We keep getting the same call from small packing firms. They have people lifting flat goods (sachets, blister cards, biscuits) off a belt, turning them and laying them beside it. I want an enclosed picking cell for them: a four-axis delta robot over its own short conveyor, closed all round, easy to see into, with wide access from the front. We'd build about 40 a year, each to order for one customer. Aim for a mid-priced machine: cost matters, but a stopped line hurts more.

Goods are up to 14 mm thick and 120 mm wide, and arrive and leave on the customer's line at about 875 mm above the floor (its ends can be set by a few millimetres), at up to 0.4 m/s. The robot should cover a 650 mm circle, turn a piece to any heading, put it down within 2 mm and make 100 short picks a minute. With the gripper we ship it must hold 0.2 kg at 5 g; the tool flange itself is rated 2 kg and follows ISO 9409-1-31.5-4-M5, so customers can fit their own. Keep the whole thing within 1.6 m along the line, 1.35 m deep and 2.35 m high, and under 450 kg so a pallet truck can place it.

It stands in a dry hall at up to 30 °C and gets wiped down. On site there's 230 V at 16 A, air at 6 bar, and a line controller on a fieldbus that will command the robot. Nobody may reach a moving part, through the goods openings either (ISO 13857), and the doors stay locked until everything stands still. A fitter should be able to change a drive without lifting the robot down.

**Design reasoning**

## What the cell has to withstand

Three loads matter. The first is picking at 5 g. Platform, spindle and tool come to about 1.3 kg, telescope and rods to 1.3 kg, goods to 0.2 kg, so 2.8 kg × 49 m/s² = 137 N. The second is a person leaning on the guard, which I take as 500 N. The third is a shoulder running into its end stop at full speed.

## Hanging the robot

The robot hangs from two cross beams at the top of a welded S235 frame. Its legs are 80 × 80 × 4 tube, its upper posts 50 mm wide, and eight braces stiffen the corners. The beams are 50 × 60 × 5 tube spanning 1,090 mm, with I = (50·60³ − 40·50³)/12 = 483,000 mm⁴. The front beam carries two of the three mounts, 400 N of the robot's 61 kg, near mid-span and bends by 0.1 mm.

A bolted aluminium frame would save welding and painting. The same section in aluminium sags three times as far, and every bolted corner adds its own give. I therefore use aluminium profile only for the guard, where panes and hinges need slots. The three robot pads are faced together after welding, so weld distortion does not tilt the robot.

## Reach

The shoulders sit at radius 190 and height 1,700. Upper arms are 320 long, forearms 730, and the platform's joints lie at radius 55. This serves a 750 mm circle with the cup from 880 to 1,000 above the floor. Goods under 5 mm thick need it a little lower, which the telescope allows: 804 mm at the rim with the cup at 875. The hardest upward pose, at the rim and at 1,000, needs 43° above level; the stops allow 47°.

Each upper arm is a 56 × 2 aluminium tube. At 190 N m the elbow load is 190/0.32 = 594 N, which gives 594 × 254/4,423 mm³ = 34 MPa where the tube meets its hub; 6061-T6 bears about 95 in fatigue.

## Three shoulder drives

At 5 g one arm might carry the whole 137 N: 137 × 0.32 = 44 N m. The rotor is the larger load. Rotor, shaft and brake disc have about 3.4 × 10⁻⁴ kg m², times 30² is 0.31 kg m², and at 49/0.32 = 153 rad/s² that takes 47 N m. With arm and wheels the sum is near 100 N m.

A 2.4 N m frameless motor through 30 to 1 gives 68 N m rated after losses and 190 N m peak, at 3,000/30 = 100 rpm, or 600°/s. Its 2 N m brake holds 60 N m at the arm.

A bought in-line reducer would spare us making gears. But a 104 mm motor on the shoulder's axis reaches down to 1,648. Two spur stages (17 to 102 and 17 to 85 teeth) lift the motor 111 mm, up under the base plate, and set it 49 mm inward, which keeps the cover small. The gears are 42CrMo4, hobbed. Only the small pinions' teeth are hardened by induction; the wheels are nitrided, which needs no quench, so no tooth grinding is planned.

The price is play: 0.1/63.75 + 0.08/51/5 = 0.0019 rad, or 0.6 mm at the elbow. Within 250 mm of the middle, the weight of arms and platform keeps the resting teeth on one flank. Further out it may not.

An overrun brings about 21 J. Polyurethane buffers inside the case give 4.7 mm (½ × 1,900 N/mm × 4.7² = 21 J) and push with 9 kN: 235 MPa in the stop pin and 525 in the layshaft pinion's teeth, where 42CrMo4 yields at about 750.

## Forearm joints

Carbon rods end in cups with acetal liners on 16 mm stainless balls. Two springs across each pair, 72 N each, hold them on, so rods come off without tools. With 560 N allowed per rod, the 8 mm stud neck sees 560 × 13/(π·8³/32) = 145 MPa; the stud must stay tight, so that its collar spares the thread. The torque for that, and the neck's fatigue with its notch, are still to be worked out. A blow from the side can still prise a cup off. That stays open: stronger springs, or a sensor that stops the drives when a rod drops, must be settled before release.

## Turning the goods

A servo on the platform would be the short route, but motor and gearbox weigh 1.8 kg, more than the platform with its tool. They stay on the base plate and drive through two universal joints and a ball spline. The rim of the working space needs 800 mm between the joints; the telescope gives 477 to 831.

Half a turn in 0.2 s peaks at 1,800°/s, and a 120 mm square piece of 0.2 kg needs 0.15 N m. The drive gives 2,500°/s and 3 N m.

## Conveyor and openings

The belt is 160 wide on an 80 mm head roller at 120 rpm: 2 × π × 0.08 = 0.5 m/s. The gear motor's 6 N m pulls 150 N; nine pieces and the belt, sliding at a friction of 0.4, need (1.8 + 0.9) × 9.8 × 0.4 = 11 N.

Goods pass openings 18 mm high; up to 20 mm, ISO 13857 asks 120 mm to the danger. At the infeed the belt runs out from under a fixed plate, so it draws nothing in, and a clear tunnel inside the pane keeps a hand from the platform. It ends 130 mm from the pane's outer face. At the outfeed a plain slot fails: the belt runs in under the plate only 31 mm in from the pane's outer face. A clear tunnel out to 720 mm from the middle makes that 131 mm. Polycarbonate panes close the sides, back, deck and the roof behind the electrical box. Whether panes stay in their slots under the 500 N push has to be worked out.

## Making forty a year

Forty sets do not pay for casting or injection tools. Gear cases are milled from solid with their bearing seats bored in one set-up. Covers are vacuum-formed ABS. Sheet metal is laser cut, tube and profile are sawn. Motors, drives, spline, universal joints, guard locks and electrical units are bought; one interface board, for brakes and valves, is our own.

## Power, cables and hose

Power electronics sit in a roof box with two filter fans. If 300 W left only by 14 l/s of air, it would warm by 300/(1.2 × 1,005 × 0.014) = 18 K; the walls take some of that. The shoulder motors' leads plug in on top of the base plate. The vacuum hose runs through the front lobe of the cover, round one arm's hub and down a forearm to the tool, which turns half a turn each way from where the hose lies straight.

## Assembly and service

Weld, face, drill and paint the frame. Build three gear units, screw them under the base plate, fit the top cover and bolt the robot up. Then come telescope, lower cover, arms, platform and rods, the bench-built conveyor, guard, doors, roof box, and last the deck and roof panes, with two covers round the fourth motor. Gauge pins set each axis's zero.

Hatches in the top cover open each gear unit's screws, plug and fan. The lower cover is one piece, so changing a drive also means removing rods, arms and that cover.

## Check against the brief

- Size: met, 1,443 × 1,201 × 2,100 mm over tunnel, handles and stop buttons.
- Mass under 450 kg: met on an estimate of 360 kg; a full tally may come nearer 400, so weigh the first one. A pallet truck's lowered forks, 85 mm high, pass under the low rails at 103.
- 650 mm circle: met, 750. The guide plate covers 176 mm of belt in the middle, so picks happen before or after it.
- Any heading: met, 360° in all.
- 0.2 kg at 5 g: not shown. Lifting takes 0.2 × (49 + 9.8) × 2 = 24 N, but sideways, at a friction of 0.5, it is 0.2 × (9.8 + 49/0.5) × 2 = 43 N. A 32 mm cup holds only 27 N, so the cup is 42 mm wide: 27 × (42/32)² = 46.5 N, which I take as 46. Beyond the safety factor of 2 in these sums only 7% is left, on a guessed friction, and turning the piece meanwhile takes more: measure the friction on the buyer's goods, size the cup by it, then test its grip.
- 2 kg at the flange: met for holding. 4.6 kg × 9.8 × 0.32 = 14 N m even on one arm, against 68. Heavy loads must move more slowly. The flange has the standard's bolt circle, centring bore and width of 40 mm. At radius 18.5 its 3 mm gauge-pin hole would break out at the rim, so it lies at 17.
- 100 picks a minute: to be tested. At 2 m/s, my estimate for the slowest direction, 300 mm takes 0.3/2 + 2/49 = 0.19 s. Out and back leaves 0.22 s of 0.6 for lifting and gripping, and long trips leave less. Work out the whole path first, with its four strokes and the motors' r.m.s. torque against 68 N m.
- Placing within 2 mm: to be tested; gear play matters most near the rim.
- Goods 14 × 120 mm: met, 138 mm beside the guide bar and 18 mm in the openings. Long pieces enter the outfeed tunnel still at the belt's height, 2 mm above its floor, which leaves them 18 − 2 = 16 mm. Straight on its edge strip the hold-down plate would let only 8 mm pass; a 12 mm riser makes that 8 + 12 = 20 mm.
- Line height and 0.4 m/s: height met, speed only for long pieces. Goods enter at 876 mm, ride at 875 and leave at 873, at 0.5 m/s. Pieces shorter than the fixed plates, 70 mm at the infeed and 131 at the outfeed, stop there until the next one pushes them on. Will the buyer accept that?
- ISO 13857: met at the outfeed, missed at the infeed once the frame's tolerance counts, to be tested at the roof. The openings are 18 mm high, against a limit of 20. The outfeed has 131 mm against 120. At the infeed the platform's distance would rely on the controller's limits alone; the tunnel gives 130 mm, and 130 − 8.7 = 121 with the belt tensioned as far as it goes. That leaves no room for the welded frame, which strays by up to 3 mm: 121 − 3 = 118. The infeed tunnel must be made longer; gauge both on each cell. The camera sees part of the belt through the tunnel's roof: test that it still finds every piece. In the roof pane an arm would fit the fourth motor's 100 mm slot, so two clear covers leave only 17 mm round the motor. Reach through that gap and through the 20 mm cable slots is to be tested.
- Locked doors: missed. The 500 N guard locks open once both servo drives report standstill, but the belt reports none to the safety relay, and a power cut frees the magnets at once. It takes bolts that spring shut and need power to open, and a belt speed sensor wired to the relay. Which lock, how it sits under the front top rail and catches a door that hangs with some play, and where the sensor reads the belt have to be worked out.
- 230 V, 16 A: to be tested. Supplies of 3,000 + 480 W, with their losses, pass 3,680 VA if both run full. I therefore set the drive supply to 2,500 W at most. If the supplies give 85 W for each 100 VA, as I assume, they then draw (2,500 + 480)/0.85 = 3,506 VA. Measure the current, and the pace that this cap leaves.
- 30 °C hall: to be tested, about 48 °C in the box. First check that drives and supplies are rated for that.
- Drive change with the robot in place: met, but slow. Two of the front gear unit's four screws lie under the roof box, with 100 mm above them for key and screw, and two of the left one's under the rear beam, with 42 mm for a short key.
- View and front access: met, two glazed doors over 1,090 mm between the frame's posts. The front braces narrow it above 1,165 mm.
- Wiping down: met with a damp cloth; the roof box's vents allow no spray.
- Air and fieldbus: met, both connect at the roof box.
- Middle price: not costed; to be done before release.
- Few stops: not shown. The life of gears, bearings, ball liners and hose has to be worked out for 100 × 60 × 8 × 250 = 12 million picks a year in one shift.

## Open points

The model below has neither the spring-shut door locks nor the belt's speed sensor.
- Release waits for: these two, the reach test at the roof pane, the buyer's answer on short goods, the longer infeed tunnel, the rods' hold, and the sums and tests still owed above.

design.py (build123d, millimetres) builds the pieces and their assembly, and ends with product, the parts list, where each made piece names the folder of its shop programs. Its other words: bodies: what moves as one, the first standing still; joins: how the copies of a body hold; joints: a tree, each at 0 in the pose drawn; stops: copies that meet at the end of a range; loops: pins that close a linkage; couples: gears, screws, belts and cables; springs: their two ends; cables: drawn only; order: each copy with the way it comes from, and how far; show: about six seconds of the product at work; yearly: how many are made in a year; spec: the ratings, loads, sizes and flows of such a product; drives: what moves each axis; tools: tool points with their payload. Part 1 of 6:

FILE: design.py
"""Enclosed picking cell: a four-axis delta robot over a belt conveyor, in a welded frame with a glazed guard."""
import math
from collections import defaultdict, namedtuple
from contextlib import contextmanager

from build123d import *


# ======================================================================== shared features
X, Y, Z = Vector(1, 0, 0), Vector(0, 1, 0), Vector(0, 0, 1)
BOTH = (-1, 1)
UP = (Align.CENTER, Align.CENTER, Align.MIN)
PITCH = {3: 0.5, 4: 0.7, 5: 0.8, 6: 1, 8: 1.25, 16: 2, 20: 2.5}  # ISO metric coarse
CLEAR = {3: 3.4, 4: 4.5, 5: 5.5, 6: 6.6, 8: 9, 16: 17.5}  # ISO 273 medium
DRILL_POINT = 118
REAM_STOCK = 0.2
SLIP, PILOT_PLAY, GLUE_GAP = 0.01, 0.04, 0.04  # what comes off a shaft
FINE_PITCH, PILOT_DEEP = 1.5, 4
RIVET_NUTS, RIVET_NUT_HEAD = {4: (6, 7.5), 5: (7, 8.5)}, 0.5  # thread: shank, and length once set
RIVET_NUT_ROOM = {4: 11, 5: 13}  # before they are set, they are 10.5 and 12.5 long

Hole = namedtuple("Hole", "kind at way d depth through")


def sin(degrees):
    return math.sin(math.radians(degrees))


def cos(degrees):
    return math.cos(math.radians(degrees))


def tan(degrees):
    return math.tan(math.radians(degrees))


def polar(radius, angle, centre=(0, 0)):
    return centre[0] + radius * cos(angle), centre[1] + radius * sin(angle)


def turned_about_z(point, angle):
    return point[0] * cos(angle) - point[1] * sin(angle), point[0] * sin(angle) + point[1] * cos(angle)


def drilled(at, way, d, depth, through=True):
    return Hole("drill", Vector(at), Vector(way), d, depth, through)


def tapped(at, way, d, depth, through=False):
    return Hole("tap", Vector(at), Vector(way), d, depth, through)


def reamed(at, way, d, depth, through=False):
    return Hole("ream", Vector(at), Vector(way), d, depth, through)


def counterbored(at, way, d, depth):
    return Hole("flat", Vector(at), Vector(way), d, depth, False)


def countersunk(at, way, screw, depth):
    """Clearance hole with the 90 degree seat of an ISO 10642 head."""
    return Hole("sink", Vector(at), Vector(way), screw, depth, True)


def rivet_nut_hole(at, way, screw):
    """Hole with a small countersink, in which a rivet nut's head lies flush; it goes on into a profile's core, so that the nut has room before it is set."""
    return Hole("nest", Vector(at), Vector(way), RIVET_NUTS[screw][0], RIVET_NUT_ROOM[screw], False)


def pilot(hole):
    """Diameter and depth of the drill that makes the hole, or goes ahead of its tap or reamer."""
    if hole.kind == "tap":
        return round(hole.d - PITCH[hole.d] + 0.01, 1), hole.depth + (0 if hole.through else 3 * PITCH[hole.d])
    if hole.kind == "ream":
        return hole.d - REAM_STOCK, hole.depth + (0 if hole.through else 0.6)
    return CLEAR[hole.d] if hole.kind == "sink" else hole.d, hole.depth


def cut_holes(holes):
    """Hole feature: takes the listed holes out of the part that is being built."""
    cutters = []
    for hole in holes:
        d, depth = pilot(hole)
        if hole.kind == "sink":
            outline = [(1.12 * hole.d, 0), (d / 2, 1.12 * hole.d - d / 2), (d / 2, depth), (0, depth)]
        elif hole.kind == "nest":
            outline = [(d / 2 + RIVET_NUT_HEAD, 0), (d / 2, RIVET_NUT_HEAD), (d / 2, depth), (0, depth + d / 2 / tan(DRILL_POINT / 2))]
        elif hole.through or hole.kind == "flat":
            outline = [(hole.d / 2, 0), (hole.d / 2, depth), (0, depth)]
        else:
            step = [(hole.d / 2, hole.depth), (d / 2, hole.depth)] if d < hole.d else []
            outline = [(hole.d / 2, 0), *step, (d / 2, depth), (0, depth + d / 2 / tan(DRILL_POINT / 2))]
        face = Face(Wire.make_polygon([(0, 0, 0), *[(r, 0, z) for r, z in outline]]))
        cutters.append(Plane(hole.at, z_dir=hole.way) * Solid.revolve(face, 360, Axis.Z))
    add(cutters, mode=Mode.SUBTRACT)


def half_section(profile):
    """Half section of a turned piece. Each corner is (diameter, z), (diameter, z, chamfer), or (diameter, z, 0, radius) where an arc leads to it."""
    corners = [Vector(p[0] / 2, p[1]) for p in profile]
    points = []
    for k, (corner, given) in enumerate(zip(corners, profile)):
        if len(given) == 3:
            points += [(corner + (corners[(k + step) % len(corners)] - corner).normalized() * given[2], None) for step in (-1, 1)]
        else:
            points.append((corner, given[3] if len(given) > 3 else None))
    with BuildSketch(Plane.XZ) as section:
        with BuildLine():
            for (start, _), (end, radius) in zip(points, points[1:] + points[:1]):
                RadiusArc(start, end, radius) if radius else Line(start, end)
        make_face()
    return section.sketch


def belt_line(circles, z=0):
    """The closed line of arcs and tangents round circles (x, y, radius) that are listed anticlockwise."""
    normals = []
    for (x0, y0, r0), (x1, y1, r1) in zip(circles, [*circles[1:], circles[0]]):
        normals.append(math.degrees(math.atan2(y1 - y0, x1 - x0) - math.acos((r0 - r1) / math.hypot(x1 - x0, y1 - y0))))
    edges = []
    for k, (x, y, r) in enumerate(circles):
        first, sweep = normals[k - 1], (normals[k] - normals[k - 1]) % 360
        arc = [(*polar(r, first + sweep * part, (x, y)), z) for part in (0, 0.5, 1)]
        following = circles[(k + 1) % len(circles)]
        edges += [Edge.make_three_point_arc(*arc), Edge.make_line(arc[2], (*polar(following[2], normals[k], following), z))]
    return Wire(edges)


def block(x, y, z, mode=Mode.ADD):
    """Box feature between the given (from, to) pairs."""
    with Locations((sum(x) / 2, sum(y) / 2, sum(z) / 2)):
        Box(abs(x[1] - x[0]), abs(y[1] - y[0]), abs(z[1] - z[0]), mode=mode)


def boss(d, low, high, at=(0, 0), mode=Mode.ADD):
    """Upright cylinder feature."""
    with Locations((*at, low)):
        Cylinder(d / 2, high - low, align=UP, mode=mode)


Seat = namedtuple("Seat", "at d mouth floor fit", defaults=[False])  # a round seat along z; one that fits is bored and has a lead-in
LEAD_IN = 0.5


def cut_seats(seats):
    for at, d, mouth, floor, fit in seats:
        boss(d, *sorted((mouth, floor)), at, Mode.SUBTRACT)
        if fit:
            with Locations(Plane((*at, mouth), z_dir=Z * (floor - mouth))):
                Cone(d / 2 + LEAD_IN, d / 2, LEAD_IN, align=UP, mode=Mode.SUBTRACT)


# Where a first dowel or a pilot places a piece, the dowel that clocks it goes into a slot. The slot is as wide as the dowel (H7),
# and points at that first place, so that their distance may stray by DOWEL_FLOAT each way.
DowelSlot, DOWEL_FLOAT = namedtuple("DowelSlot", "at way toward d depth"), 0.3


def dowel_slot_sketch(slot):
    at = Vector(slot.at)
    with BuildSketch(Plane(at, x_dir=Vector(slot.toward) - at, z_dir=slot.way)) as outline:
        SlotCenterToCenter(2 * DOWEL_FLOAT, slot.d)
    return outline.sketch


def cut_dowel_slot(slot):
    extrude(dowel_slot_sketch(slot), amount=slot.depth, dir=slot.way, mode=Mode.SUBTRACT)


# A sheet-metal flange, bent 90 degrees off the edge start-end of a sheet that lies on z = 0 to the left of that edge.
# way: 1 up, -1 down; height is taken over the outside; the flat part may be wider than the bend at both ends.
Flange = namedtuple("Flange", "start end height radius way wider", defaults=[1, 0])


def add_flange(flange, thickness):
    start, end, height, radius, way, wider = flange
    start, end = Vector(start), Vector(end)
    along = (end - start).normalized()
    outer_face = Z * (0 if way > 0 else thickness)
    out, length, outer = along.cross(Z), (end - start).length, radius + thickness
    with BuildSketch(Plane(start + outer_face, x_dir=out, z_dir=-along * way)) as bend:
        with Locations((0, outer)):
            Circle(outer)
            Circle(radius, mode=Mode.SUBTRACT)
        Rectangle(outer, outer, align=Align.MIN, mode=Mode.INTERSECT)
        with Locations((radius, outer)):
            Rectangle(thickness, height - outer, align=Align.MIN)
    extrude(bend.sketch, amount=length, dir=along)
    if wider:
        with BuildSketch(Plane(start + outer_face - along * wider, x_dir=out, z_dir=-along * way)) as leaf:
            with Locations((radius, outer + thickness)):
                Rectangle(thickness, height - outer - thickness, align=Align.MIN)
        extrude(leaf.sketch, amount=length + 2 * wider, dir=along)


# ======================================================================== standard parts
CAP_HEAD = {3: 5.5, 4: 7, 5: 8.5, 6: 10, 8: 13, 16: 24}
BUTTON_HEAD = {3: 5.7, 4: 7.6, 5: 9.5, 6: 10.5, 8: 14}
BEARINGS = {"6205": (25, 52, 15), "6004": (20, 42, 12), "6202": (15, 35, 11), "6002": (15, 32, 9), "6902": (15, 28, 7), "6800": (10, 19, 5)}
RING_SEAT = {size: outside - (0.02 if outside > 30 else 0.01) for size, (_, outside, _) in BEARINGS.items()}  # N7: the outer rings are pressed into aluminium
SLIDING_SEAT = {size: outside + 0.01 for size, (_, outside, _) in BEARINGS.items()}  # H7: the outer ring slides in by hand
FAN_T = 25


def make_screw(standard, d, length):
    tip = [(0, -length), (d, -length, 0.12 * d)]
    head, top, key = {
        "ISO4762": lambda: ([(d, 0), (CAP_HEAD[d], 0), (CAP_HEAD[d], d, 0.1 * d)], d, 0.8 * d),
        "ISO7380": lambda: ([(d, 0), (BUTTON_HEAD[d], 0), (BUTTON_HEAD[d], 0.08 * d), (0.85 * d, 0.55 * d, 0, -1.1 * d)], 0.55 * d, 0.6 * d),
        "ISO10642": lambda: ([(d, -0.62 * d), (2.24 * d, 0)], 0, 0.6 * d),
        "ISO4026": lambda: ([(d, 0)], 0, 0.5 * d),
    }[standard]()
    with BuildPart() as screw:
        revolve(half_section([*tip, *head, (0, top)]), axis=Axis.Z)
        with BuildSketch(Plane.XY.offset(top)):
            RegularPolygon(key / 2, 6, major_radius=False)
        extrude(amount=-0.4 * d, mode=Mode.SUBTRACT)
    return screw.part


def make_pin(d, length):
    with BuildPart() as pin:
        revolve(half_section([(0, 0), (d, 0, 0.1 * d), (d, length, 0.1 * d), (0, length)]), axis=Axis.Z)
    return pin.part


def make_washer(bore, outside, thickness):
    with BuildPart() as washer:
        boss(outside, 0, thickness)
        boss(bore, 0, thickness, mode=Mode.SUBTRACT)
    return washer.part


def make_nut(d, across, height):
    with BuildPart() as nut:
        with BuildSketch():
            RegularPolygon(across / 2, 6, major_radius=False)
            Circle(d / 2, mode=Mode.SUBTRACT)
        extrude(amount=height)
    return nut.part


def make_rivet_nut(d):
    shank, length = RIVET_NUTS[d]
    with BuildPart() as nut:
        revolve(half_section([(d, 0), (shank + 2 * RIVET_NUT_HEAD, 0), (shank, -RIVET_NUT_HEAD), (shank, -length, 0.4), (d, -length)]), axis=Axis.Z)
    return nut.part


def make_fan(size, screws, hole):
    with BuildPart() as fan:
        with BuildSketch():
            RectangleRounded(size, size, 4)
            Circle(0.475 * size, mode=Mode.SUBTRACT)
            Circle(0.22 * size)
            with PolarLocations(0.35 * size, 7):
                Rectangle(0.3 * size, size / 12, rotation=20)
            with GridLocations(screws, screws, 2, 2):
                Circle(hole / 2, mode=Mode.SUBTRACT)
        extrude(amount=FAN_T)
    return fan.part


def square_pattern(centre, side):
    return [(centre[0] + s * side / 2, centre[1] + k * side / 2) for s in BOTH for k in BOTH]


def make_o_ring(bore, cord):
    with BuildPart() as ring:
        Torus((bore + cord) / 2, cord / 2)
    return ring.part


def make_sleeve(cable, hole, length, collar, height):
    """A rubber sleeve that is pressed into a hole as far as its collar."""
    bore, outside = cable + 0.2, hole + 0.2
    with BuildPart() as sleeve:
        revolve(half_section([(bore, -length), (outside, -length, 0.5), (outside, 0), (collar, 0), (collar, height, height / 8), (bore, height)]), axis=Axis.Z)
    return sleeve.part


def make_bearing_ring(size, ring):
    bore, outside, width = BEARINGS[size]
    race = bore + 0.32 * (outside - bore)
    inner = [(bore, 0, 0.3), (race, 0), (race, width), (bore, width, 0.3)]
    outer = [(race + 0.5, 0), (outside, 0, 0.3), (outside, width, 0.3), (race + 0.5, width)]
    with BuildPart() as bearing:
        revolve(half_section(inner if ring == "inner" else outer), axis=Axis.Z)
    return bearing.part


def make_key(width, height, length):
    """DIN 6885 form A, along z, standing on x = 0."""
    with BuildPart() as key:
        with BuildSketch(Plane.YZ):
            SlotOverall(length, width, rotation=90)
        extrude(amount=height)
    return key.part


Keyway = namedtuple("Keyway", "shaft z width height length depth hub")  # DIN 6885: depth in the shaft and in the hub


def cut_keyseat(key):
    with BuildSketch(Plane.YZ.offset(key.shaft / 2 - key.depth)) as seat:
        with Locations((0, key.z)):
            SlotOverall(key.length, key.width, rotation=90)
    extrude(seat.sketch, amount=key.depth + 0.1, mode=Mode.SUBTRACT)


EXTERNAL_CIRCLIP_T = 1  # ring thickness
EXTERNAL_CIRCLIP_LUG = 3.6  # height of the lugs, across the ring
EXTERNAL_CIRCLIP_B = 2.2  # ring's width opposite the gap
EXTERNAL_CIRCLIP_HOLE = 1.7  # plier holes
EXTERNAL_CIRCLIP_WIDE = 3.4  # width of a lug, along the ring
EXTERNAL_CIRCLIP_GROOVE = 14.3  # groove diameter
EXTERNAL_CIRCLIP_GAP = 3.3  # gap between the lugs, fitted


def make_external_circlip_ring():
    inner = EXTERNAL_CIRCLIP_GROOVE / 2  # it sits on the groove's floor
    across = EXTERNAL_CIRCLIP_GAP / 2 + EXTERNAL_CIRCLIP_WIDE / 2  # from the middle to a plier hole
    with BuildPart() as ring:
        with BuildSketch() as flat:
            with Locations((0, 0.2 * EXTERNAL_CIRCLIP_B)):
                Circle(inner + 0.8 * EXTERNAL_CIRCLIP_B)  # off centre: the ring thins towards its lugs
            with Locations((-across, -0.6 * inner), (across, -0.6 * inner)):
                Rectangle(EXTERNAL_CIRCLIP_WIDE, inner + EXTERNAL_CIRCLIP_LUG, align=(Align.CENTER, Align.MAX))
            Circle(inner + EXTERNAL_CIRCLIP_LUG, mode=Mode.INTERSECT)
            Circle(inner, mode=Mode.SUBTRACT)
            Rectangle(EXTERNAL_CIRCLIP_GAP, inner + 2 * EXTERNAL_CIRCLIP_LUG, align=(Align.CENTER, Align.MAX), mode=Mode.SUBTRACT)
            fillet(flat.vertices(), 0.15 * EXTERNAL_CIRCLIP_B)
            down = math.sqrt((inner + EXTERNAL_CIRCLIP_LUG - EXTERNAL_CIRCLIP_HOLE) ** 2 - across**2)
            with Locations((-across, -down), (across, -down)):
                Circle(EXTERNAL_CIRCLIP_HOLE / 2, mode=Mode.SUBTRACT)  # for the pliers
        extrude(amount=EXTERNAL_CIRCLIP_T)
    return ring.part


INTERNAL_CIRCLIP_T = 1.75  # ring thickness
INTERNAL_CIRCLIP_LUG = 5.9  # height of the lugs, across the ring
INTERNAL_CIRCLIP_B = 4.1  # ring's width opposite the gap
INTERNAL_CIRCLIP_HOLE = 2.5  # plier holes
INTERNAL_CIRCLIP_GROOVE = 44.5  # groove diameter
INTERNAL_CIRCLIP_GAP = 7.1  # gap between the lugs, fitted


def make_internal_circlip_ring():
    outer = INTERNAL_CIRCLIP_GROOVE / 2  # it presses on the groove's floor
    reach, across = outer - INTERNAL_CIRCLIP_LUG + INTERNAL_CIRCLIP_HOLE, INTERNAL_CIRCLIP_GAP / 2 + INTERNAL_CIRCLIP_HOLE  # a plier hole from the middle of the ring, and of the gap
    turn = math.asin(across / reach)
    with BuildPart() as ring:
        with BuildSketch() as flat:
            Circle(outer + INTERNAL_CIRCLIP_B)
            with Locations((0, -0.2 * INTERNAL_CIRCLIP_B)):
                Circle(outer - 0.8 * INTERNAL_CIRCLIP_B, mode=Mode.SUBTRACT)  # off centre: the ring thins towards its lugs
            with Locations(Location((0, 0, 0), (0, 0, math.degrees(turn)))):
                with Locations((-INTERNAL_CIRCLIP_GAP / 4, -outer)):
                    Rectangle(2 * INTERNAL_CIRCLIP_HOLE + INTERNAL_CIRCLIP_GAP / 2, 2 * INTERNAL_CIRCLIP_LUG)
            mirror(about=Plane.YZ)
            Circle(outer, mode=Mode.INTERSECT)
            Rectangle(INTERNAL_CIRCLIP_GAP, 2 * outer, align=(Align.CENTER, Align.MAX), mode=Mode.SUBTRACT)
            fillet(flat.vertices(), 0.2 * INTERNAL_CIRCLIP_B)
            with Locations(*[(side * across, -reach * math.cos(turn)) for side in (-1, 1)]):
                Circle(INTERNAL_CIRCLIP_HOLE / 2, mode=Mode.SUBTRACT)  # for the pliers
        extrude(amount=INTERNAL_CIRCLIP_T)
    return ring.part


# ======================================================================== welded frame
Tube = namedtuple("Tube", "w h wall r")
LEG = Tube(80, 80, 4, 5)  # a wall that is tapped is as thick as its screw
LOW_RAIL = Tube(70, 50, 3, 4)
SQUARE = Tube(50, 50, 4, 5)  # front posts, front and rear deck rail
DECK_RAIL = Tube(50, 50, 6, 7)
REAR_POST = Tube(50, 80, 5, 6)
SIDE_RAIL = Tube(50, 80, 6, 7)
BEAM = Tube(50, 60, 5, 6)
BRACE = Tube(50, 50, 3, 4)
BRACKET = Tube(30, 60, 3, 4)
LEG_X, LEG_Y = 575, 475
FOOT_PLATE_Z, FOOT_PLATE, FOOT_PLATE_T = 75, 90, 20
LEG_Z = FOOT_PLATE_Z + FOOT_PLATE_T
LOW_RAIL_Z = 128
DECK_Z, TOP_Z = 605, 1995  # foot and head of the upper frame and the guard
LEG_PLATE, LEG_PLATE_T = 120, 10
GUARD_X, GUARD_Y = 640, 540
INNER_X, INNER_Y = 545, 460  # inner faces of the posts
POST_X = INNER_X + SQUARE.w / 2
FRONT_Y = -INNER_Y - SQUARE.w / 2
REAR_Y = GUARD_Y - BEAM.w / 2
DECK_TOP = DECK_Z + SQUARE.h
CAP_T = 5
POST_LENGTH = TOP_Z - CAP_T - DECK_Z
REAR_RAIL_Z = 1850
BRACE_LEAN = 21.5
FRONT_DROP, SIDE_DROP, REAR_DROP = 770, 680, 620
BRACKET_Z, BRACKET_Y, BRACKET_LENGTH = 890, 480, 292
MOUNT_R, MOUNT_ANGLES = 180, (90, 210, 330)  # robot mount, three M16
PAD_D, PAD_H = 36, 40
VENT = 4  # lets the air out of a closed tube while it is welded
FOOT_D, FOOT_STEM, FOOT_RUBBER = 100, 20, 8
BUMPER, BUMPER_CORNER, BUMPER_SCREWS = (76, 24, 26), 3, 44
BUMPER_Y = -GUARD_Y + BUMPER[1] / 2 + 1

# Places of the screws that hold guard, roof box and conveyor on the frame; these holes and the robot's are drilled, and its pads faced, after welding
SIDE_SCREWS_Y = (-360, 0, 360)
FRONT_SCREWS_X = (-420, 420)
RAIL_SCREW_Y, RAIL_SCREW_Z = -60, 1926  # shuts a spare thread in the left top rail's inner wall
REAR_PANE_SCREWS_Z = (720, 1270, 1820)
DECK_PANE_SCREWS_X, DECK_PANE_SCREWS_Y, DECK_PANE_INSET = (-380, 0, 380), (-220, 220), 10  # in the side deck rails they lie this far inside the middle
ROOF_PANE_SCREWS = [(s * POST_X, y) for s in BOTH for y in (-180, 125, 430)]
SLOT_COVER_SCREWS = [(s * x, -MOUNT_R * sin(30)) for s in BOTH for x in (62, 100)]  # in the front beam
ROOF_SCREWS = [(x, y) for x in (-565, 565) for y in (-430, -260)]
BOND_AT = (-562, -305)  # the screw that earths the frame
BEAM_BOND_X, BASE_BOND_AT = 80, (95, 75)  # the ends of the wire that earths the robot's base plate, on bare spots
CONVEYOR_SCREW_Y = 114
SWITCH_X, SWITCH_Y, SWITCH_SCREWS = 18.5, -492, 16
CAMERA_X, CAMERA_SCREWS = -470, 60
STOP_X, STOP_SCREWS = -50, 84
STOP_Y, STOP_Z, STOP_BRACKET, STOP_BRACKET_SCREWS = -428, 1200, (146, 102), 60  # the operator's stop button, on the left front post
STOP_BRACKET_Y = 2 - GUARD_Y + STOP_BRACKET[0] / 2
PROFILE, DOOR_BAR, SILL_H = 45, 30, 50  # guard profiles


def tube_section(tube, plane=Plane.XY):
    with BuildSketch(plane) as section:
        RectangleRounded(tube.w, tube.h, tube.r)
        RectangleRounded(tube.w - 2 * tube.wall, tube.h - 2 * tube.wall, tube.r - tube.wall, mode=Mode.SUBTRACT)
    return section.sketch


def in_wall(tube, x, way, d, tap=True, offset=0):
    """A hole through the one wall of a tube along x that a drill meets when it comes along way."""
    way = Vector(way)
    at = X * x - way * (tube.h if way.Z else tube.w) / 2 + Z * offset
    return tapped(at, way, d, tube.wall, True) if tap else drilled(at, way, d, tube.wall)


def vent(tube, way=Z):
    return [in_wall(tube, 0, way, VENT, tap=False)]


def beam_holes(places):
    return [h for x in places for h in (in_wall(BEAM, x, Z, CLEAR[16], False), in_wall(BEAM, x, -Z, 25, False))]


def front_screw_holes(tube, offset=0):
    """The screws of sill and lintel drop through the inner wall and bear on the outer one."""
    return [in_wall(tube, x, way, d, False, offset) for x in FRONT_SCREWS_X for way, d in ((Y, CLEAR[5]), (-Y, 10))]


def deck_pane_holes(tube, places=DECK_PANE_SCREWS_X, inset=0):
    return [tapped((x, -inset, -tube.h / 2), Z, 4, tube.wall, True) for x in places]


def top_side_holes(side):
    """The rail's +y face looks outward; on the right its +x end is the front one."""
    guard = [in_wall(SIDE_RAIL, y, -Y, 6, offset=(SIDE_RAIL.h - PROFILE) / 2) for y in SIDE_SCREWS_Y]
    roof = [*[(at, 6) for at in ROOF_SCREWS], (BOND_AT, 4), *[(at, 5) for at in ROOF_PANE_SCREWS]]
    return guard + [tapped((-side * y, side * x - POST_X, SIDE_RAIL.h / 2), -Z, d, SIDE_RAIL.wall, True) for (x, y), d in roof if side * x > 0]


Member = namedtuple("Member", "tube length holes")
MEMBERS = {  # each lies along x, about its middle
    "Leg": Member(LEG, DECK_Z - LEG_PLATE_T - LEG_Z, []),
    "Low rail": Member(LOW_RAIL, 2 * LEG_X - LEG.w, vent(LOW_RAIL)),
    "Low side rail": Member(LOW_RAIL, 2 * LEG_Y - LEG.w, vent(LOW_RAIL)),
    "Front post": Member(SQUARE, POST_LENGTH, vent(SQUARE)),
    "Rear post": Member(REAR_POST, POST_LENGTH, [in_wall(REAR_POST, z - DECK_Z - POST_LENGTH / 2, -Z, 5) for z in REAR_PANE_SCREWS_Z]),
    "Front deck rail": Member(SQUARE, 2 * INNER_X, front_screw_holes(SQUARE) + deck_pane_holes(SQUARE)),
    "Rear deck rail": Member(SQUARE, 2 * INNER_X, [in_wall(SQUARE, STOP_X + s * STOP_SCREWS / 2, -Y, 4) for s in BOTH] + deck_pane_holes(SQUARE)),
    "Side deck rail": Member(DECK_RAIL, 2 * INNER_Y, [*[in_wall(DECK_RAIL, y, -Y, 6, offset=(PROFILE - DECK_RAIL.h) / 2) for y in SIDE_SCREWS_Y],
                                                       *[in_wall(DECK_RAIL, s * CONVEYOR_SCREW_Y, -Z, 6) for s in BOTH], *deck_pane_holes(DECK_RAIL, DECK_PANE_SCREWS_Y, DECK_PANE_INSET)]),
    "Front top rail": Member(BEAM, 2 * INNER_X, [*front_screw_holes(BEAM, (BEAM.h - DOOR_BAR) / 2),
                                                 in_wall(BEAM, 0, Y, 5, offset=(BEAM.h - DOOR_BAR) / 2),
                                                 *[tapped((s * SWITCH_X, SWITCH_Y - FRONT_Y + k * SWITCH_SCREWS / 2, -BEAM.h / 2), Z, 4, BEAM.wall, True) for s in BOTH for k in BOTH]]),
    "Rear rail": Member(BEAM, 2 * INNER_X, [*[in_wall(BEAM, x, -Z, 5) for x in FRONT_SCREWS_X], in_wall(BEAM, 0, -Y, 5)]),
    "Left top rail": Member(SIDE_RAIL, 2 * INNER_Y, [*top_side_holes(-1), in_wall(SIDE_RAIL, RAIL_SCREW_Y, Y, 6, offset=RAIL_SCREW_Z - TOP_Z + SIDE_RAIL.h / 2)]),
    "Right top rail": Member(SIDE_RAIL, 2 * INNER_Y, top_side_holes(1)),
    "Front beam": Member(BEAM, 2 * INNER_X, beam_holes([s * MOUNT_R * cos(30) for s in BOTH]) + [in_wall(BEAM, CAMERA_X + s * CAMERA_SCREWS / 2, -Y, 5) for s in BOTH]
                         + [in_wall(BEAM, BEAM_BOND_X, -Y, 4), *[in_wall(BEAM, x, -Z, 5) for x, _ in SLOT_COVER_SCREWS]]),
    "Rear beam": Member(BEAM, 2 * INNER_X, beam_holes([0])),
    "Bracket arm": Member(BRACKET, BRACKET_LENGTH, vent(BRACKET)),
}


def make_member(name):
    tube, length, holes = MEMBERS[name]
    with BuildPart() as member:
        extrude(tube_section(tube, Plane.YZ), amount=length / 2, both=True)
        if holes:
            cut_holes(holes)
    return member.part


def brace_outline(drop):
    """Side view: the tip that runs out on the post is at the origin, the long edge lies along x."""
    length = drop / cos(BRACE_LEAN)
    return [(0, 0), (length, 0), (length - BRACE.w * tan(BRACE_LEAN), BRACE.w), (BRACE.w / tan(BRACE_LEAN), BRACE.w)]


BRACE_VENT = [drilled((300, BRACE.w, 0), -Y, VENT, BRACE.wall)]


def make_brace(drop):
    with BuildPart() as brace:
        extrude(tube_section(BRACE, Plane.YZ.shift_origin((0, BRACE.w / 2, 0))), amount=drop / cos(BRACE_LEAN))
        with BuildSketch():
            Polygon(*brace_outline(drop), align=None)
        extrude(amount=BRACE.h, both=True, mode=Mode.INTERSECT)
        cut_holes(BRACE_VENT)
    return brace.part


Plate = namedtuple("Plate", "w h t r holes")
PLATES = {  # flat rectangles on z = 0
    "Foot plate": Plate(FOOT_PLATE, FOOT_PLATE, FOOT_PLATE_T, 3, [tapped((0, 0, FOOT_PLATE_T), -Z, FOOT_STEM, FOOT_PLATE_T, True)]),
    "Leg plate": Plate(LEG_PLATE, LEG_PLATE, LEG_PLATE_T, 3, [tapped((s * BUMPER_SCREWS / 2, BUMPER_Y + GUARD_Y - LEG_PLATE / 2, LEG_PLATE_T), -Z, 5, LEG_PLATE_T, True) for s in BOTH]),
    "Front post cap": Plate(SQUARE.w, SQUARE.h, CAP_T, SQUARE.r, []),
    "Rear post cap": Plate(REAR_POST.w, REAR_POST.h, CAP_T, REAR_POST.r, []),
    "Bracket cap": Plate(BRACKET.w, BRACKET.h, CAP_T, BRACKET.r, []),
    "Stop bracket": Plate(*STOP_BRACKET, CAP_T, 3, [
        *[tapped((STOP_Y - STOP_BRACKET_Y, s * STOP_SCREWS / 2, CAP_T), -Z, 4, CAP_T, True) for s in BOTH],
        *[drilled((PROFILE / 2 - GUARD_Y - STOP_BRACKET_Y, s * STOP_BRACKET_SCREWS / 2, CAP_T), -Z, CLEAR[5], CAP_T) for s in BOTH]]),
}


def make_plate(name):
    w, h, t, r, holes = PLATES[name]
    with BuildPart() as plate:
        with BuildSketch():
            RectangleRounded(w, h, r)
        extrude(amount=t)
        if holes:
            cut_holes(holes)
    return plate.part


ROBOT_PAD = [(CLEAR[16], 0), (PAD_D, 0, 1), (PAD_D, PAD_H, 1), (CLEAR[16], PAD_H)]


def make_robot_pad():
    with BuildPart() as pad:
        revolve(half_section(ROBOT_PAD), axis=Axis.Z)
    return pad.part


BUMPER_HOLES = [h for s in BOTH for h in (drilled((s * BUMPER_SCREWS / 2, 0, BUMPER[2]), -Z, CLEAR[5], BUMPER[2]), counterbored((s * BUMPER_SCREWS / 2, 0, 0), Z, 10, 9))]


def make_bumper():
    with BuildPart() as bumper:
        with BuildSketch():
            RectangleRounded(*BUMPER[:2], BUMPER_CORNER)
        extrude(amount=BUMPER[2])
        cut_holes(BUMPER_HOLES)
    return bumper.part


def make_levelling_foot():
    with BuildPart() as foot:
        revolve(half_section([(0, FOOT_RUBBER), (FOOT_D, FOOT_RUBBER), (FOOT_D, 21, 2), (42, 24), (42, 27), (34, 28), (34, 38, 3), (FOOT_STEM, 38), (FOOT_STEM, 140, 2), (0, 140)]), axis=Axis.Z)
    return foot.part


def make_foot_rubber():
    with BuildPart() as rubber:
        revolve(half_section([(0, 0), (FOOT_D - 2, 0, 2), (FOOT_D - 2, FOOT_RUBBER), (0, FOOT_RUBBER)]), axis=Axis.Z)
    return rubber.part


# ======================================================================== guard and doors
SLOT, LIP, SLOT_DEPTH = 8.2, 4.5, 12.2  # slot 8 of the 45 mm profile
BAR_LIP = 2.5
GUARD_POST_X, GUARD_POST_Y = GUARD_X - PROFILE / 2, GUARD_Y - PROFILE / 2
DOOR_CLEAR = 5  # packers under the hinges keep the shut doors this far from the welded frame, which strays by 3; only the strikes touch
DOOR_FACE = -GUARD_Y - DOOR_CLEAR
DOOR_Y, SILL_Y = DOOR_FACE + DOOR_BAR / 2, DOOR_BAR / 2 - GUARD_Y
DOOR_W, DOOR_H, DOOR_GAP, DOOR_Z = 584, 1296, 7, 1310
DOOR_X = (DOOR_W + DOOR_GAP) / 2
HINGE_X, HINGE_OUT, HINGE_Z = GUARD_X - PROFILE, 7, 560
HINGE_W, HINGE_H, HINGE_T, HINGE_KNUCKLE = 62, 52, 5, 13
HINGE_HOLES = (PROFILE / 2, 16)
LEAF_W, LEAF_X = HINGE_W / 2 - HINGE_OUT, (HINGE_W / 2 + HINGE_OUT) / 2
PLATES["Hinge packer"] = Plate(LEAF_W, HINGE_H, DOOR_CLEAR, 2, [drilled((HINGE_HOLES[0] - LEAF_X, k * HINGE_HOLES[1], DOOR_CLEAR), -Z, CLEAR[5], DOOR_CLEAR) for k in BOTH])
HANDLE_L, HANDLE_W, HANDLE_OUT, HANDLE_GRIP, HANDLE_LEG = 152, 20, 38, 12, 18
STRIKE_SCREWS_Z, STRIKE_T, STRIKE_EDGE = (1879, 1901), 5, 8  # below the corner screw in the stile's core
PANE_T, GASKET_FLOOR, GASKET_PROUD = 4, 1, 1.5
SIDE_OPENING = (2 * (GUARD_Y - PROFILE), TOP_Z - DECK_Z - 2 * PROFILE)
DOOR_OPENING = (DOOR_W - 2 * DOOR_BAR, DOOR_H - 2 * DOOR_BAR)
Glazing = namedtuple("Glazing", "opening t bite")  # bite: how far the pane goes into its slots
SIDE_GLAZING, DOOR_GLAZING = Glazing(SIDE_OPENING, 5, 10), Glazing(DOOR_OPENING, PANE_T, 7)
# Flat goods, to 14 high, pass the side panes on clear dead plates; the outfeed tunnel's roof is 16 above the belt. ISO 13857 asks for 120 behind an opening up to 20 high: at the infeed a tunnel ends 130 from the pane's outer face,
# the belt runs out from under the infeed plate, and a second tunnel keeps the hand 131 from where it runs in under the outfeed plate
PORT_H, PORT_CORNER, PORT_GAP, PORT_SILL = 18, 5.5, 4, 2  # the pane's gaps: beside, and over or under, what passes it
REAR_PANE_Z = (670, TOP_Z)
POST_SLOT_SCREWS_Z = {-1: [1335], 1: [790, 1335]}  # in the front slots of the left and the right guard post
PENNY_WASHER, LARGE_WASHER, DECK_WASHER = (5.3, 20, 1.2), (6.4, 18, 1.6), (4.3, 12, 1.6)  # they carry a screw's pull over to a profile's webs, or spread it on a pane


def profile_section(kind):
    """Cross-section of an extruded guard profile, on the YZ plane."""
    with BuildSketch(Plane.YZ) as section:
        if kind == "45":
            face, under, floor = PROFILE / 2, PROFILE / 2 - LIP, PROFILE / 2 - SLOT_DEPTH
            RectangleRounded(PROFILE, PROFILE, 2.5)
            Circle(3.4, mode=Mode.SUBTRACT)
            half = [(face, SLOT / 2), (under, SLOT / 2), (under, 11), (13.5, 11), (floor, 7.8)]
            with PolarLocations(0, 4):
                Polygon(*half, *[(u, -v) for u, v in half[::-1]], align=None, mode=Mode.SUBTRACT)
            with GridLocations(33.5, 33.5, 2, 2):
                RectangleRounded(7.5, 7.5, 1, mode=Mode.SUBTRACT)
        elif kind == "30":
            under = DOOR_BAR / 2 - BAR_LIP
            RectangleRounded(DOOR_BAR, DOOR_BAR, 1.5)
            Circle(2.5, mode=Mode.SUBTRACT)
            with PolarLocations(0, 4):
                Polygon((under, 10.5), (5.5, 3.5), (5.5, -3.5), (under, -10.5), align=None, mode=Mode.SUBTRACT)
            with Locations((0, DOOR_BAR / 2)):
                Rectangle(SLOT, 2 * BAR_LIP + 1, mode=Mode.SUBTRACT)
        else:
            RectangleRounded(DOOR_BAR, SILL_H, 1.5)
            with GridLocations(0, 34, 1, 2):
                RectangleRounded(DOOR_BAR - 2 * BAR_LIP, 11, 1, mode=Mode.SUBTRACT)
            with Locations((-8.5, 0)):
                Rectangle(8, 18, mode=Mode.SUBTRACT)
            with Locations((5, 0)):
                RectangleRounded(14, 18, 1, mode=Mode.SUBTRACT)
            with Locations((-DOOR_BAR / 2, 0)):
                Rectangle(2 * BAR_LIP + 1, SLOT, mode=Mode.SUBTRACT)
    return section.sketch


def end_taps(length, d, depth):
    return [tapped((s * length / 2, 0, 0), X * -s, d, depth) for s in BOTH]


def handle_stile_holes(side):
    """The pane's slot looks along +z, the front along -y."""
    handle = [drilled((s * (HANDLE_L - HANDLE_LEG) / 2, -DOOR_BAR / 2, 0), Y, CLEAR[6], DOOR_BAR) for s in BOTH]
    strike = [rivet_nut_hole((-side * (z - DOOR_Z), DOOR_BAR / 2, 0), -Y, 4) for z in STRIKE_SCREWS_Z]
    return end_taps(DOOR_OPENING[1], 6, 18) + handle + strike


SLOT_FLOOR = PROFILE / 2 - SLOT_DEPTH
# Screws that go into a closed chamber have rivet nuts
Extrusion = namedtuple("Extrusion", "kind length holes")
EXTRUSIONS = {  # each lies along x, about its middle
    "Guard post": Extrusion("45", TOP_Z - DECK_Z, [drilled((s * (TOP_Z - DECK_Z - PROFILE) / 2, 0, SLOT_FLOOR), -Z, 6, 2 * SLOT_FLOOR) for s in BOTH]),
    "Guard side rail": Extrusion("45", SIDE_OPENING[0], [*end_taps(SIDE_OPENING[0], 8, 24),
                                                          *[drilled((y, SLOT_FLOOR, 0), -Y, CLEAR[6], 2 * SLOT_FLOOR) for y in SIDE_SCREWS_Y],
                                                          *[drilled((y, PROFILE / 2, 0), -Y, 11, LIP) for y in SIDE_SCREWS_Y]]),
    "Guard sill": Extrusion("sill", 2 * HINGE_X, [rivet_nut_hole((x, DOOR_BAR / 2, 0), -Y, 5) for x in FRONT_SCREWS_X]),
    "Guard lintel": Extrusion("30", 2 * HINGE_X, [drilled((0, -DOOR_BAR / 2, 0), Y, CLEAR[5], DOOR_BAR), *[rivet_nut_hole((x, DOOR_BAR / 2, 0), -Y, 5) for x in FRONT_SCREWS_X]]),
    "Guard rear rail": Extrusion("30", 2 * INNER_X, [drilled((x, DOOR_BAR / 2, 0), -Y, CLEAR[5], DOOR_BAR) for x in FRONT_SCREWS_X]),
    "Door rail": Extrusion("30", DOOR_OPENING[0], end_taps(DOOR_OPENING[0], 6, 18)),
    "Hinge stile": Extrusion("30", DOOR_OPENING[1], [*end_taps(DOOR_OPENING[1], 6, 18),
                                                     *[rivet_nut_hole((s * HINGE_Z + k * HINGE_HOLES[1], -DOOR_BAR / 2, 0), Y, 5) for s in BOTH for k in BOTH]]),
    "Left handle stile": Extrusion("30", DOOR_OPENING[1], handle_stile_holes(-1)),
    "Right handle stile": Extrusion("30", DOOR_OPENING[1], handle_stile_holes(1)),
}


def make_extrusion(name):
    kind, length, holes = EXTRUSIONS[name]
    with BuildPart() as extrusion:
        extrude(profile_section(kind), amount=length / 2, both=True)
        cut_holes(holes)
    return extrusion.part


def pane_sketch(glazing):
    (w, h), _, bite = glazing
    with BuildSketch() as pane:
        Rectangle(w + 2 * bite, h + 2 * bite)
        chamfer(pane.vertices(), 2 * bite + 2)
    return pane.sketch


def make_door_pane():
    with BuildPart() as pane:
        extrude(pane_sketch(DOOR_GLAZING), amount=DOOR_GLAZING.t / 2, both=True)
    return pane.part


def port_sketch(right):
    """On the left, the slot for infeed plate and goods; on the right, the tunnel's opening and a narrow cut that follows the end of the conveyor's base."""
    middle, low, high = (TOP_Z + DECK_Z) / 2, BASE_BOTTOM - PORT_GAP, BASE_TOP + PORT_GAP
    web, toe, side = ANGLE_T + PORT_GAP, CONVEYOR_HALF + BASE_FLANGE + PORT_GAP, ANGLE_T + 2 * PORT_GAP
    half = [(CONVEYOR_HALF - web, high - side), (CONVEYOR_HALF - web, low), (toe, low), (toe, low + side), (CONVEYOR_HALF + web, low + side), (CONVEYOR_HALF + web, high)]
    wide, floor, top = (TUNNEL_W, OUTFEED.top, OUTFEED.top + PORT_H + TRANSFER_T + PORT_SILL) if right else (INFEED.w, INFEED.top, INFEED.top + PORT_H)
    sill = floor - TRANSFER_T - PORT_SILL
    with BuildSketch() as ports:
        with Locations((0, (sill + top) / 2 - middle)):
            Rectangle(wide + 2 * PORT_GAP, top - sill)
        if right:
            Polygon(*[(s * y, z - middle) for s in (1, -1) for y, z in half[::s]], align=None)
        fillet(ports.vertices(), PORT_CORNER)
    return ports.sketch


def make_side_pane(right):
    with BuildPart() as pane:
        extrude(pane_sketch(SIDE_GLAZING), amount=SIDE_GLAZING.t / 2, both=True)
        extrude(port_sketch(right), amount=SIDE_GLAZING.t, both=True, mode=Mode.SUBTRACT)
    return pane.part


REAR_PANE_SCREWS = [*[(s * POST_X, z) for s in BOTH for z in REAR_PANE_SCREWS_Z], (0, REAR_RAIL_Z)]
REAR_PANE_HOLES = [drilled((x, z - sum(REAR_PANE_Z) / 2, PANE_T), -Z, 7, PANE_T) for x, z in REAR_PANE_SCREWS]


def make_rear_pane():
    with BuildPart() as pane:
        with BuildSketch():
            RectangleRounded(2 * HINGE_X - 4, REAR_PANE_Z[1] - REAR_PANE_Z[0], 5)
        extrude(amount=PANE_T)
        cut_holes(REAR_PANE_HOLES)
    return pane.part


# A clear pane under the deck rails keeps an arm from reaching up to the tool. It is narrow enough to pass aslant between the front legs
DECK_PANE_EDGE, PANE_GAP = 12, 3  # beyond its screws; beside what it is cut round
DECK_PANE_HALF = POST_X - DECK_PANE_INSET + DECK_PANE_EDGE
DECK_PANE_SCREWS = [*[(x, y) for y in (FRONT_Y, REAR_Y) for x in DECK_PANE_SCREWS_X], *[(s * (POST_X - DECK_PANE_INSET), y) for s in BOTH for y in DECK_PANE_SCREWS_Y]]
DECK_PANE_HOLES = [drilled((*at, PANE_T), -Z, 6, PANE_T) for at in DECK_PANE_SCREWS]


def make_deck_pane():
    with BuildPart() as pane:
        with BuildSketch() as outline:
            with Locations((0, (FRONT_Y + REAR_Y) / 2)):
                Rectangle(2 * DECK_PANE_HALF, REAR_Y - FRONT_Y + 2 * DECK_PANE_EDGE)
            with GridLocations(2 * GUARD_X - LEG_PLATE, 2 * GUARD_Y - LEG_PLATE, 2, 2):
                Rectangle(LEG_PLATE + 2 * PANE_GAP, LEG_PLATE + 2 * PANE_GAP, mode=Mode.SUBTRACT)
            fillet(outline.vertices(), PORT_CORNER)
        extrude(amount=PANE_T)
        cut_holes(DECK_PANE_HOLES)
    return pane.part


def make_gasket(glazing):
    """U-section rubber that lines the slots round a pane."""
    (w, h), deep = glazing.opening, glazing.bite + GASKET_FLOOR
    with BuildPart() as gasket:
        with BuildSketch():
            Rectangle(w + 2 * deep, h)
            Rectangle(w, h + 2 * deep)
            Rectangle(w - 2 * GASKET_PROUD, h - 2 * GASKET_PROUD, mode=Mode.SUBTRACT)
        extrude(amount=SLOT / 2, both=True)
        with BuildSketch():
            Rectangle(w, h)
            Rectangle(w - 2 * GASKET_PROUD, h - 2 * GASKET_PROUD, mode=Mode.SUBTRACT)
        extrude(amount=SLOT / 2 + GASKET_PROUD, both=True)
        extrude(pane_sketch(glazing), amount=glazing.t / 2, both=True, mode=Mode.SUBTRACT)
    return gasket.part


CUBE_WALL = 6


def make_corner_cube():
    with BuildPart() as cube:
        Box(DOOR_BAR, DOOR_BAR, DOOR_BAR)
        chamfer(cube.edges(), 0.8)
        for way in (X, Z):
            cut_holes([counterbored(way * -DOOR_BAR / 2, way, 11, DOOR_BAR - CUBE_WALL), drilled(way * -DOOR_BAR / 2, way, CLEAR[6], DOOR_BAR)])
    return cube.part


def make_hinge_leaf(side):
    """side 1: the post's leaf with the pin; -1: the door's leaf."""
    knuckle = sorted((-side * 0.1, -side * HINGE_H / 2))
    with BuildPart() as leaf:
        with BuildSketch(Plane.XZ.offset(-HINGE_OUT)):
            with Locations((side * LEAF_X, 0)):
                RectangleRounded(LEAF_W, HINGE_H, 2)
        extrude(amount=HINGE_T)
        block((0, side * (HINGE_OUT + 3)), (HINGE_OUT - HINGE_T, HINGE_KNUCKLE / 2 - 0.5), knuckle)
        boss(HINGE_KNUCKLE, *knuckle)
        if side > 0:
            boss(6, -1, HINGE_H / 2 + 0.1)
            boss(10, HINGE_H / 2 + 0.1, HINGE_H / 2 + 2)
        else:
            boss(6.1, *knuckle, mode=Mode.SUBTRACT)
        cut_holes([drilled((side * HINGE_HOLES[0], HINGE_OUT, k * HINGE_HOLES[1]), -Y, CLEAR[5], HINGE_T) for k in BOTH])
    return leaf.part


def make_slot_nut():
    with BuildPart() as nut:  # slot 8, M5
        with BuildSketch(Plane.YZ.offset(-8)):
            half = [(3.9, 1.2), (3.9, 0), (6.75, 0), (6.75, -4), (4.35, -6.4)]
            Polygon(*half, *[(-u, v) for u, v in half[::-1]], align=None)
        extrude(amount=22, dir=X)
        boss(5, -7, 2, mode=Mode.SUBTRACT)
    return nut.part


HANDLE_HOLES = [tapped((s * (HANDLE_L - HANDLE_LEG) / 2, 0, HANDLE_W / 2), Y, 6, 14) for s in BOTH]


def make_handle():
    with BuildPart() as handle:
        with BuildSketch() as outline:
            Rectangle(HANDLE_L, HANDLE_OUT, align=(Align.CENTER, Align.MIN))
            fillet(outline.vertices().group_by(Axis.Y)[-1], 3)
            RectangleRounded(HANDLE_L - 2 * HANDLE_LEG, 2 * (HANDLE_OUT - HANDLE_GRIP), 6, mode=Mode.SUBTRACT)
        extrude(amount=HANDLE_W)
        cut_holes(HANDLE_HOLES)
    return handle.part


SWITCH, SWITCH_SUNK, SWITCH_SET = (30, 36, 50), 30, 3  # the guard lock; its slots let it be set to the strike, this far each way
STRIKE_Z = TOP_Z - BEAM.h - SWITCH[2]

def make_door_switch():
    with BuildPart() as switch:
        Box(*SWITCH, align=UP)
        fillet(switch.edges().filter_by(Axis.Z), 2)
        for wide, deep in ((CLEAR[4], SWITCH[2]), (8, SWITCH_SUNK)):
            with BuildSketch():
                with GridLocations(0, SWITCH_SCREWS, 1, 2):
                    SlotCenterToCenter(2 * SWITCH_SET, wide, rotation=90)
            extrude(amount=deep, mode=Mode.SUBTRACT)
    return switch.part


def make_door_strike():
    with BuildPart() as strike:
        block((-13, 13), (0, STRIKE_T), (STRIKE_SCREWS_Z[0] - STRIKE_EDGE - STRIKE_Z, SWITCH[2] - 3))
        cut_holes([countersunk((0, STRIKE_T, z - STRIKE_Z), -Y, 4, STRIKE_T) for z in STRIKE_SCREWS_Z])
    return strike.part


CAMERA, CAMERA_EAR, LENS = 44, (14, 3), (30, 12)
CAMERA_AT = Vector(CAMERA_X, BEAM.w / 2 - MOUNT_R * sin(30), TOP_Z - BEAM.h / 2)


def make_camera():
    """It stands on the front beam's rear face, y = 0, and looks down on the belt's first 230 mm."""
    high, thick = CAMERA_EAR
    with BuildPart() as camera:
        block((-CAMERA / 2, CAMERA / 2), (0, CAMERA), (-high / 2, CAMERA - high / 2))
        fillet(camera.edges().filter_by(Axis.Y), 3)
        block((-CAMERA_SCREWS / 2 - 7, CAMERA_SCREWS / 2 + 7), (0, thick), (-high / 2, high / 2))
        boss(LENS[0], -high / 2 - LENS[1], 0, (0, CAMERA / 2))
        cut_holes([drilled((s * CAMERA_SCREWS / 2, 0, 0), Y, CLEAR[5], thick) for s in BOTH])
    return camera.part


CLIP_WINDOW, CLIP_WALL, CLIP_BASE, CLIP_L = (17, 6.6), 1.5, 0.8, 12


def make_cable_clip():
    """It sticks to z = 0; the cables run along x."""
    wide, high = CLIP_WINDOW
    with BuildPart() as clip:
        Box(CLIP_L, wide + 2 * CLIP_WALL, CLIP_BASE + high + CLIP_WALL, align=UP)
        block((-CLIP_L, CLIP_L), (-wide / 2, wide / 2), (CLIP_BASE, CLIP_BASE + high), Mode.SUBTRACT)
    return clip.part


def make_stop_box():
    with BuildPart() as box:
        Box(68, 68, 50, align=UP)
        fillet(box.edges().filter_by(Axis.Z), 6)
        block((-STOP_SCREWS / 2 - 7, STOP_SCREWS / 2 + 7), (-10, 10), (0, 3))
        cut_holes([drilled((s * STOP_SCREWS / 2, 0, 0), Z, CLEAR[4], 3) for s in BOTH])
    return box.part


def make_stop_button():
    with BuildPart() as button:
        revolve(half_section([(0, 50), (28, 50), (28, 66), (40, 68), (40, 78, 3), (0, 78)]), axis=Axis.Z)
    return button.part


# ======================================================================== robot: axes and links
ARM_ANGLES = (0, 120, 240)
SHOULDER_R, SHOULDER_Z = 190, 1700
UPPER_ARM, FOREARM, PAIR, PLATFORM_R = 320, 730, 90, 55
ARM_UP = 10.5
ARM_RANGE = (-47, 99)  # below level; within it the controller keeps the cup in the working space, 750 across and 880 to 1000 above the floor, and over the rack
ARM_STOPS = (ARM_RANGE[0] - 0.5, ARM_RANGE[1] + 0.5)  # here the arm meets its buffers
BALL_DROP = 35  # the elbow balls lie below the arm's tube
TUBE_UP = ARM_UP + math.degrees(math.asin(BALL_DROP / UPPER_ARM))
ZERO_PIN = 3  # the gauge pin by which each axis gets its zero
ELBOW_R, ELBOW_Z = polar(UPPER_ARM, ARM_UP, (SHOULDER_R, SHOULDER_Z))
ROD_LEAN = math.degrees(math.asin((ELBOW_R - PLATFORM_R) / FOREARM))
PLATFORM_Z = ELBOW_Z - FOREARM * cos(ROD_LEAN)
BASE_Z, BASE_T = 1865, 30

# ------------------------------------------------------------------------ shoulder gear unit
# Its pieces share one frame: z along the shoulder axis from the arm's middle plane, y up, x toward the robot's centre.
# The shop has no gear grinder, so the gears are of heat-treated bar. Only the teeth of the two small pinions are quenched, by induction, which moves them by under 0.01;
# the wheels are nitrided, which needs no quench, and their bores are then ground true to the teeth
# Each tooth is thinned by its backlash: 0.08 in the first mesh and 0.1 in the second, of which run-out (0.022), hardening (0.02) and centre distance (0.015) take 0.057 at worst.
# That is 6.5 minutes of arc at the arm; within 250 of the robot's axis the weight of arms and platform, 1.2 N m or more, keeps the resting teeth on one flank.
Gear = namedtuple("Gear", "module teeth z0 z1 backlash")
ROTOR_PINION, FIRST_WHEEL = Gear(1, 17, 97, 111, 0.04), Gear(1, 102, 98, 110, 0.04)
LAY_PINION, OUTPUT_WHEEL = Gear(1.5, 17, 74, 98, 0.05), Gear(1.5, 85, 75, 97, 0.05)
LAY_AT = (0, LAY_PINION.module * (LAY_PINION.teeth + OUTPUT_WHEEL.teeth) / 2)
MOTOR_ANGLE = 35
MOTOR_AT = polar(FIRST_WHEEL.module * (FIRST_WHEEL.teeth + ROTOR_PINION.teeth) / 2, MOTOR_ANGLE, LAY_AT)
FLANGE_Z, FLANGE_D, FLANGE_T, FLANGE_PCD, FLANGE_PILOT = 40, 84, 9, 42, 25
CASE_R, CASE_TOP, CASE_CHAMFER = 75, BASE_Z - SHOULDER_Z, 8
CASE_FRONT, CASE_FLOOR, CASE_BACK, LID_BACK = 50, 73, 113, 135
CASE_ROOM = [(0, 0, 66.5), (*MOTOR_AT, 12), (*LAY_AT, 54)]  # greased for life; the lid goes on with a liquid gasket
SEAL = (30, 47, 7)
OUTPUT_BEARING_Z = CASE_FLOOR - BEARINGS["6205"][2]
LAY_BEARING_Z = CASE_FLOOR - BEARINGS["6202"][2]
LID_SCREW_R = 70.75
LID_SCREWS = [*[polar(LID_SCREW_R, a) for a in range(180, 361, 45)], (LID_SCREW_R, 48), (-LID_SCREW_R, 75), (-66, 156), (-10, 156)]
LID_DOWELS, LID_DOWEL_DEEP = [(-64, 116), (LID_SCREW_R, 24)], 9  # pressed into the case; the lid has a hole for the first and a slot for the second
LID_JACKS = [polar(70, 337.5), (-66, 134)]  # two M5 screws push the lid, with its motor, off the gasket and the dowels
CASE_SCREWS = [(x, z) for x in (-52, 52) for z in (68, 98)]
CASE_DOWELS, CASE_DOWEL_DEEP = [(-26, 83), (26, 83)], 10  # pressed into the base plate; the case has a hole for the first and a slot for the second
MOTOR_D, MOTOR_PILOT, MOTOR_PILOT_DEEP, MOTOR_PCD = 104, 89, 2, 95.5
MOTOR_SCREW_ANGLES, MOTOR_SCREW_SUNK = (0, 90, 180, 270), 10
ROTOR_BEARING_Z = LID_BACK - MOTOR_PILOT_DEEP - BEARINGS["6004"][2]
STATOR_D, STATOR_BORE, STACK, STACK_Z, WINDING, ROTOR_BORE = 85, 63, 23, 142.5, 5.5, 51
TAIL_BEARING_Z, CAP_SEAT_Z, BRAKE_Z = 179, 183, 191
BRAKE_D, BRAKE_L, BRAKE_PCD, BRAKE_ANGLES = 76, 37, 66, (90, 210, 330)
ENCODER_Z, ENCODER_PLATE, ENCODER_H, ENCODER_HUB, ENCODER_SCREW_Z = BRAKE_Z + BRAKE_L, 1.5, 13.5, 11, 4.5
CAP_BORE, CAP_END, CAP_SCREW_ANGLES = 99, 255, (30, 150, 270)
ENCODER_BORE, CAP_WALL, GLAND_THREAD = 8, 6, 20
LEAD_HOLE = (41, 0)
GLAND_OUT, GLAND_REACH = 17, 24
# The lead's earth core ends on a screw of its own in the housing, on a spot that is left bare; a cup-point set screw bonds the glued stator's iron to the housing.
MOTOR_EARTH_R, MOTOR_EARTH_ANGLE, STATOR_BOND_Z = 43.8, 315, STACK_Z + STACK / 2
OUTPUT_KEY = Keyway(24, 85, 8, 7, 20, 4, 3.3)
LAY_KEY = Keyway(17, 105, 5, 5, 12, 3, 2.3)
BRAKE_KEY = Keyway(10, 203, 3, 3, 10, 1.8, 1.4)
SHRINK = 0.04  # the wheels' interference on their shafts
FLANGE_SCREW_ANGLES, FLANGE_DOWEL_ANGLE = range(0, 360, 60), 90
OUTPUT_LEVEL = 180 - TUBE_UP + ARM_UP  # the output shaft's angle when the arm is level
# A hardened pin in the output wheel runs in a groove of the case, with a steel-faced polyurethane buffer (95 Shore A, 1900 N/mm) at each end.
# An overrun at 600 deg/s brings 21 J: the buffer gives 4.7, or 6 degrees, at 9 kN, which is 235 MPa in the pin and 525 MPa in the teeth.
STOP_PIN, STOP_PIN_R, STOP_PIN_ANGLE = (16, 40), 46, 60
STOP_GROOVE, STOP_FLOOR, STOP_RUN_ON = 18, CASE_FLOOR - 17, 15  # the groove runs on so many degrees into the buffers' pockets
STOP_BUFFER, STOP_BUFFER_BEVEL, STOP_PLATE_T = (18, 24, 16), 4.5, 4  # long, wide, high
STOP_POCKET = (24, 28, 6.5)  # long, wide, corner: the buffer has room to bulge, and fills it at 7 degrees
STOP_BACK = STOP_PIN[0] / 2 + STOP_PLATE_T + STOP_BUFFER[0]  # from the pin's centre to the pocket's end
PLATES["Stop plate"] = Plate(*STOP_BUFFER[1:], STOP_PLATE_T, 1, [])
DATUM_R, DATUM_ANGLE = 37.5, 240  # with the arm level, the gauge pin goes past the hub and through the flange into the case; this datum takes no blow
SHIMS = {"6004": (30, 41.9, 0.5), "6202": (25, 34.9, 0.5)}  # behind the rear bearings; chosen in steps of 0.025, so that the shafts have no end play
ROTOR_SPRING, ROTOR_SPRING_WAVES, ROTOR_SPRING_ROOM = (25, 31.8, 0.4), 3, 2  # a wave spring, 3.8 free, holds the rotor against its front bearing with 90 N
END_CAP = (26, 6.5)  # shuts the hole through which a sleeve backs the layshaft's bearing while it is pressed


def tip_d(gear):
    return gear.module * (gear.teeth + 2)


def tooth_gap(gear):
    """One gap of a 20 degree involute gear whose first tooth points along x."""
    pitch = gear.module * gear.teeth / 2
    base, tip, root = pitch * cos(20), pitch + gear.module, pitch - 1.25 * gear.module

    def flank(r):
        pressure = math.acos(min(base / r, 1))
        tooth = (math.pi * gear.module / 2 - gear.backlash) / (2 * pitch) + tan(20) - math.radians(20) - math.tan(pressure) + pressure
        return math.degrees(tooth)

    low, step = max(base, root), 360 / gear.teeth
    radii = (low, (low + tip) / 2, tip)
    near, far = [(*polar(r, flank(r)), gear.z0) for r in radii], [(*polar(r, step - flank(r)), gear.z0) for r in radii]
    floor = [(*polar(root, a), gear.z0) for a in (step - flank(low), flank(low))] if low > root else []
    with BuildLine(mode=Mode.PRIVATE) as gap:
        ThreePointArc(*near)
        Polyline(near[2], (*polar(tip + 1, step / 2), gear.z0), far[2])
        ThreePointArc(*far[::-1])
        Polyline(far[0], *floor, near[0])
    return Face(Wire(gap.edges()))


def cut_teeth(gear):
    gap = Solid.extrude(tooth_gap(gear), Z * (gear.z1 - gear.z0))
    add([place * gap for place in PolarLocations(0, gear.teeth).local_locations], mode=Mode.SUBTRACT)


def meshing(gear, mate, mate_angle, direction):
    """The angle at which a gear stands in mesh, where it lies in that direction from its mate."""
    return direction + 180 + 180 / gear.teeth - (mate_angle - direction) * mate.teeth / gear.teeth


OUTPUT_SHAFT = [(0, FLANGE_Z + PILOT_DEEP), (FLANGE_PILOT, FLANGE_Z + PILOT_DEEP), (FLANGE_PILOT, FLANGE_Z, 0.5), (FLANGE_D, FLANGE_Z, 1), (FLANGE_D, FLANGE_Z + FLANGE_T, 0.5),
                (SEAL[0], FLANGE_Z + FLANGE_T), (SEAL[0], OUTPUT_BEARING_Z, 0.8), (25, OUTPUT_BEARING_Z), (25, CASE_FLOOR - 1),
                (OUTPUT_KEY.shaft + SHRINK, CASE_FLOOR), (OUTPUT_KEY.shaft + SHRINK, OUTPUT_WHEEL.z1), (23.4, OUTPUT_WHEEL.z1 + 1), (23.4, CASE_BACK, 0.3),
                (20, CASE_BACK), (20, CASE_BACK + 12, 0.8), (0, CASE_BACK + 12)]
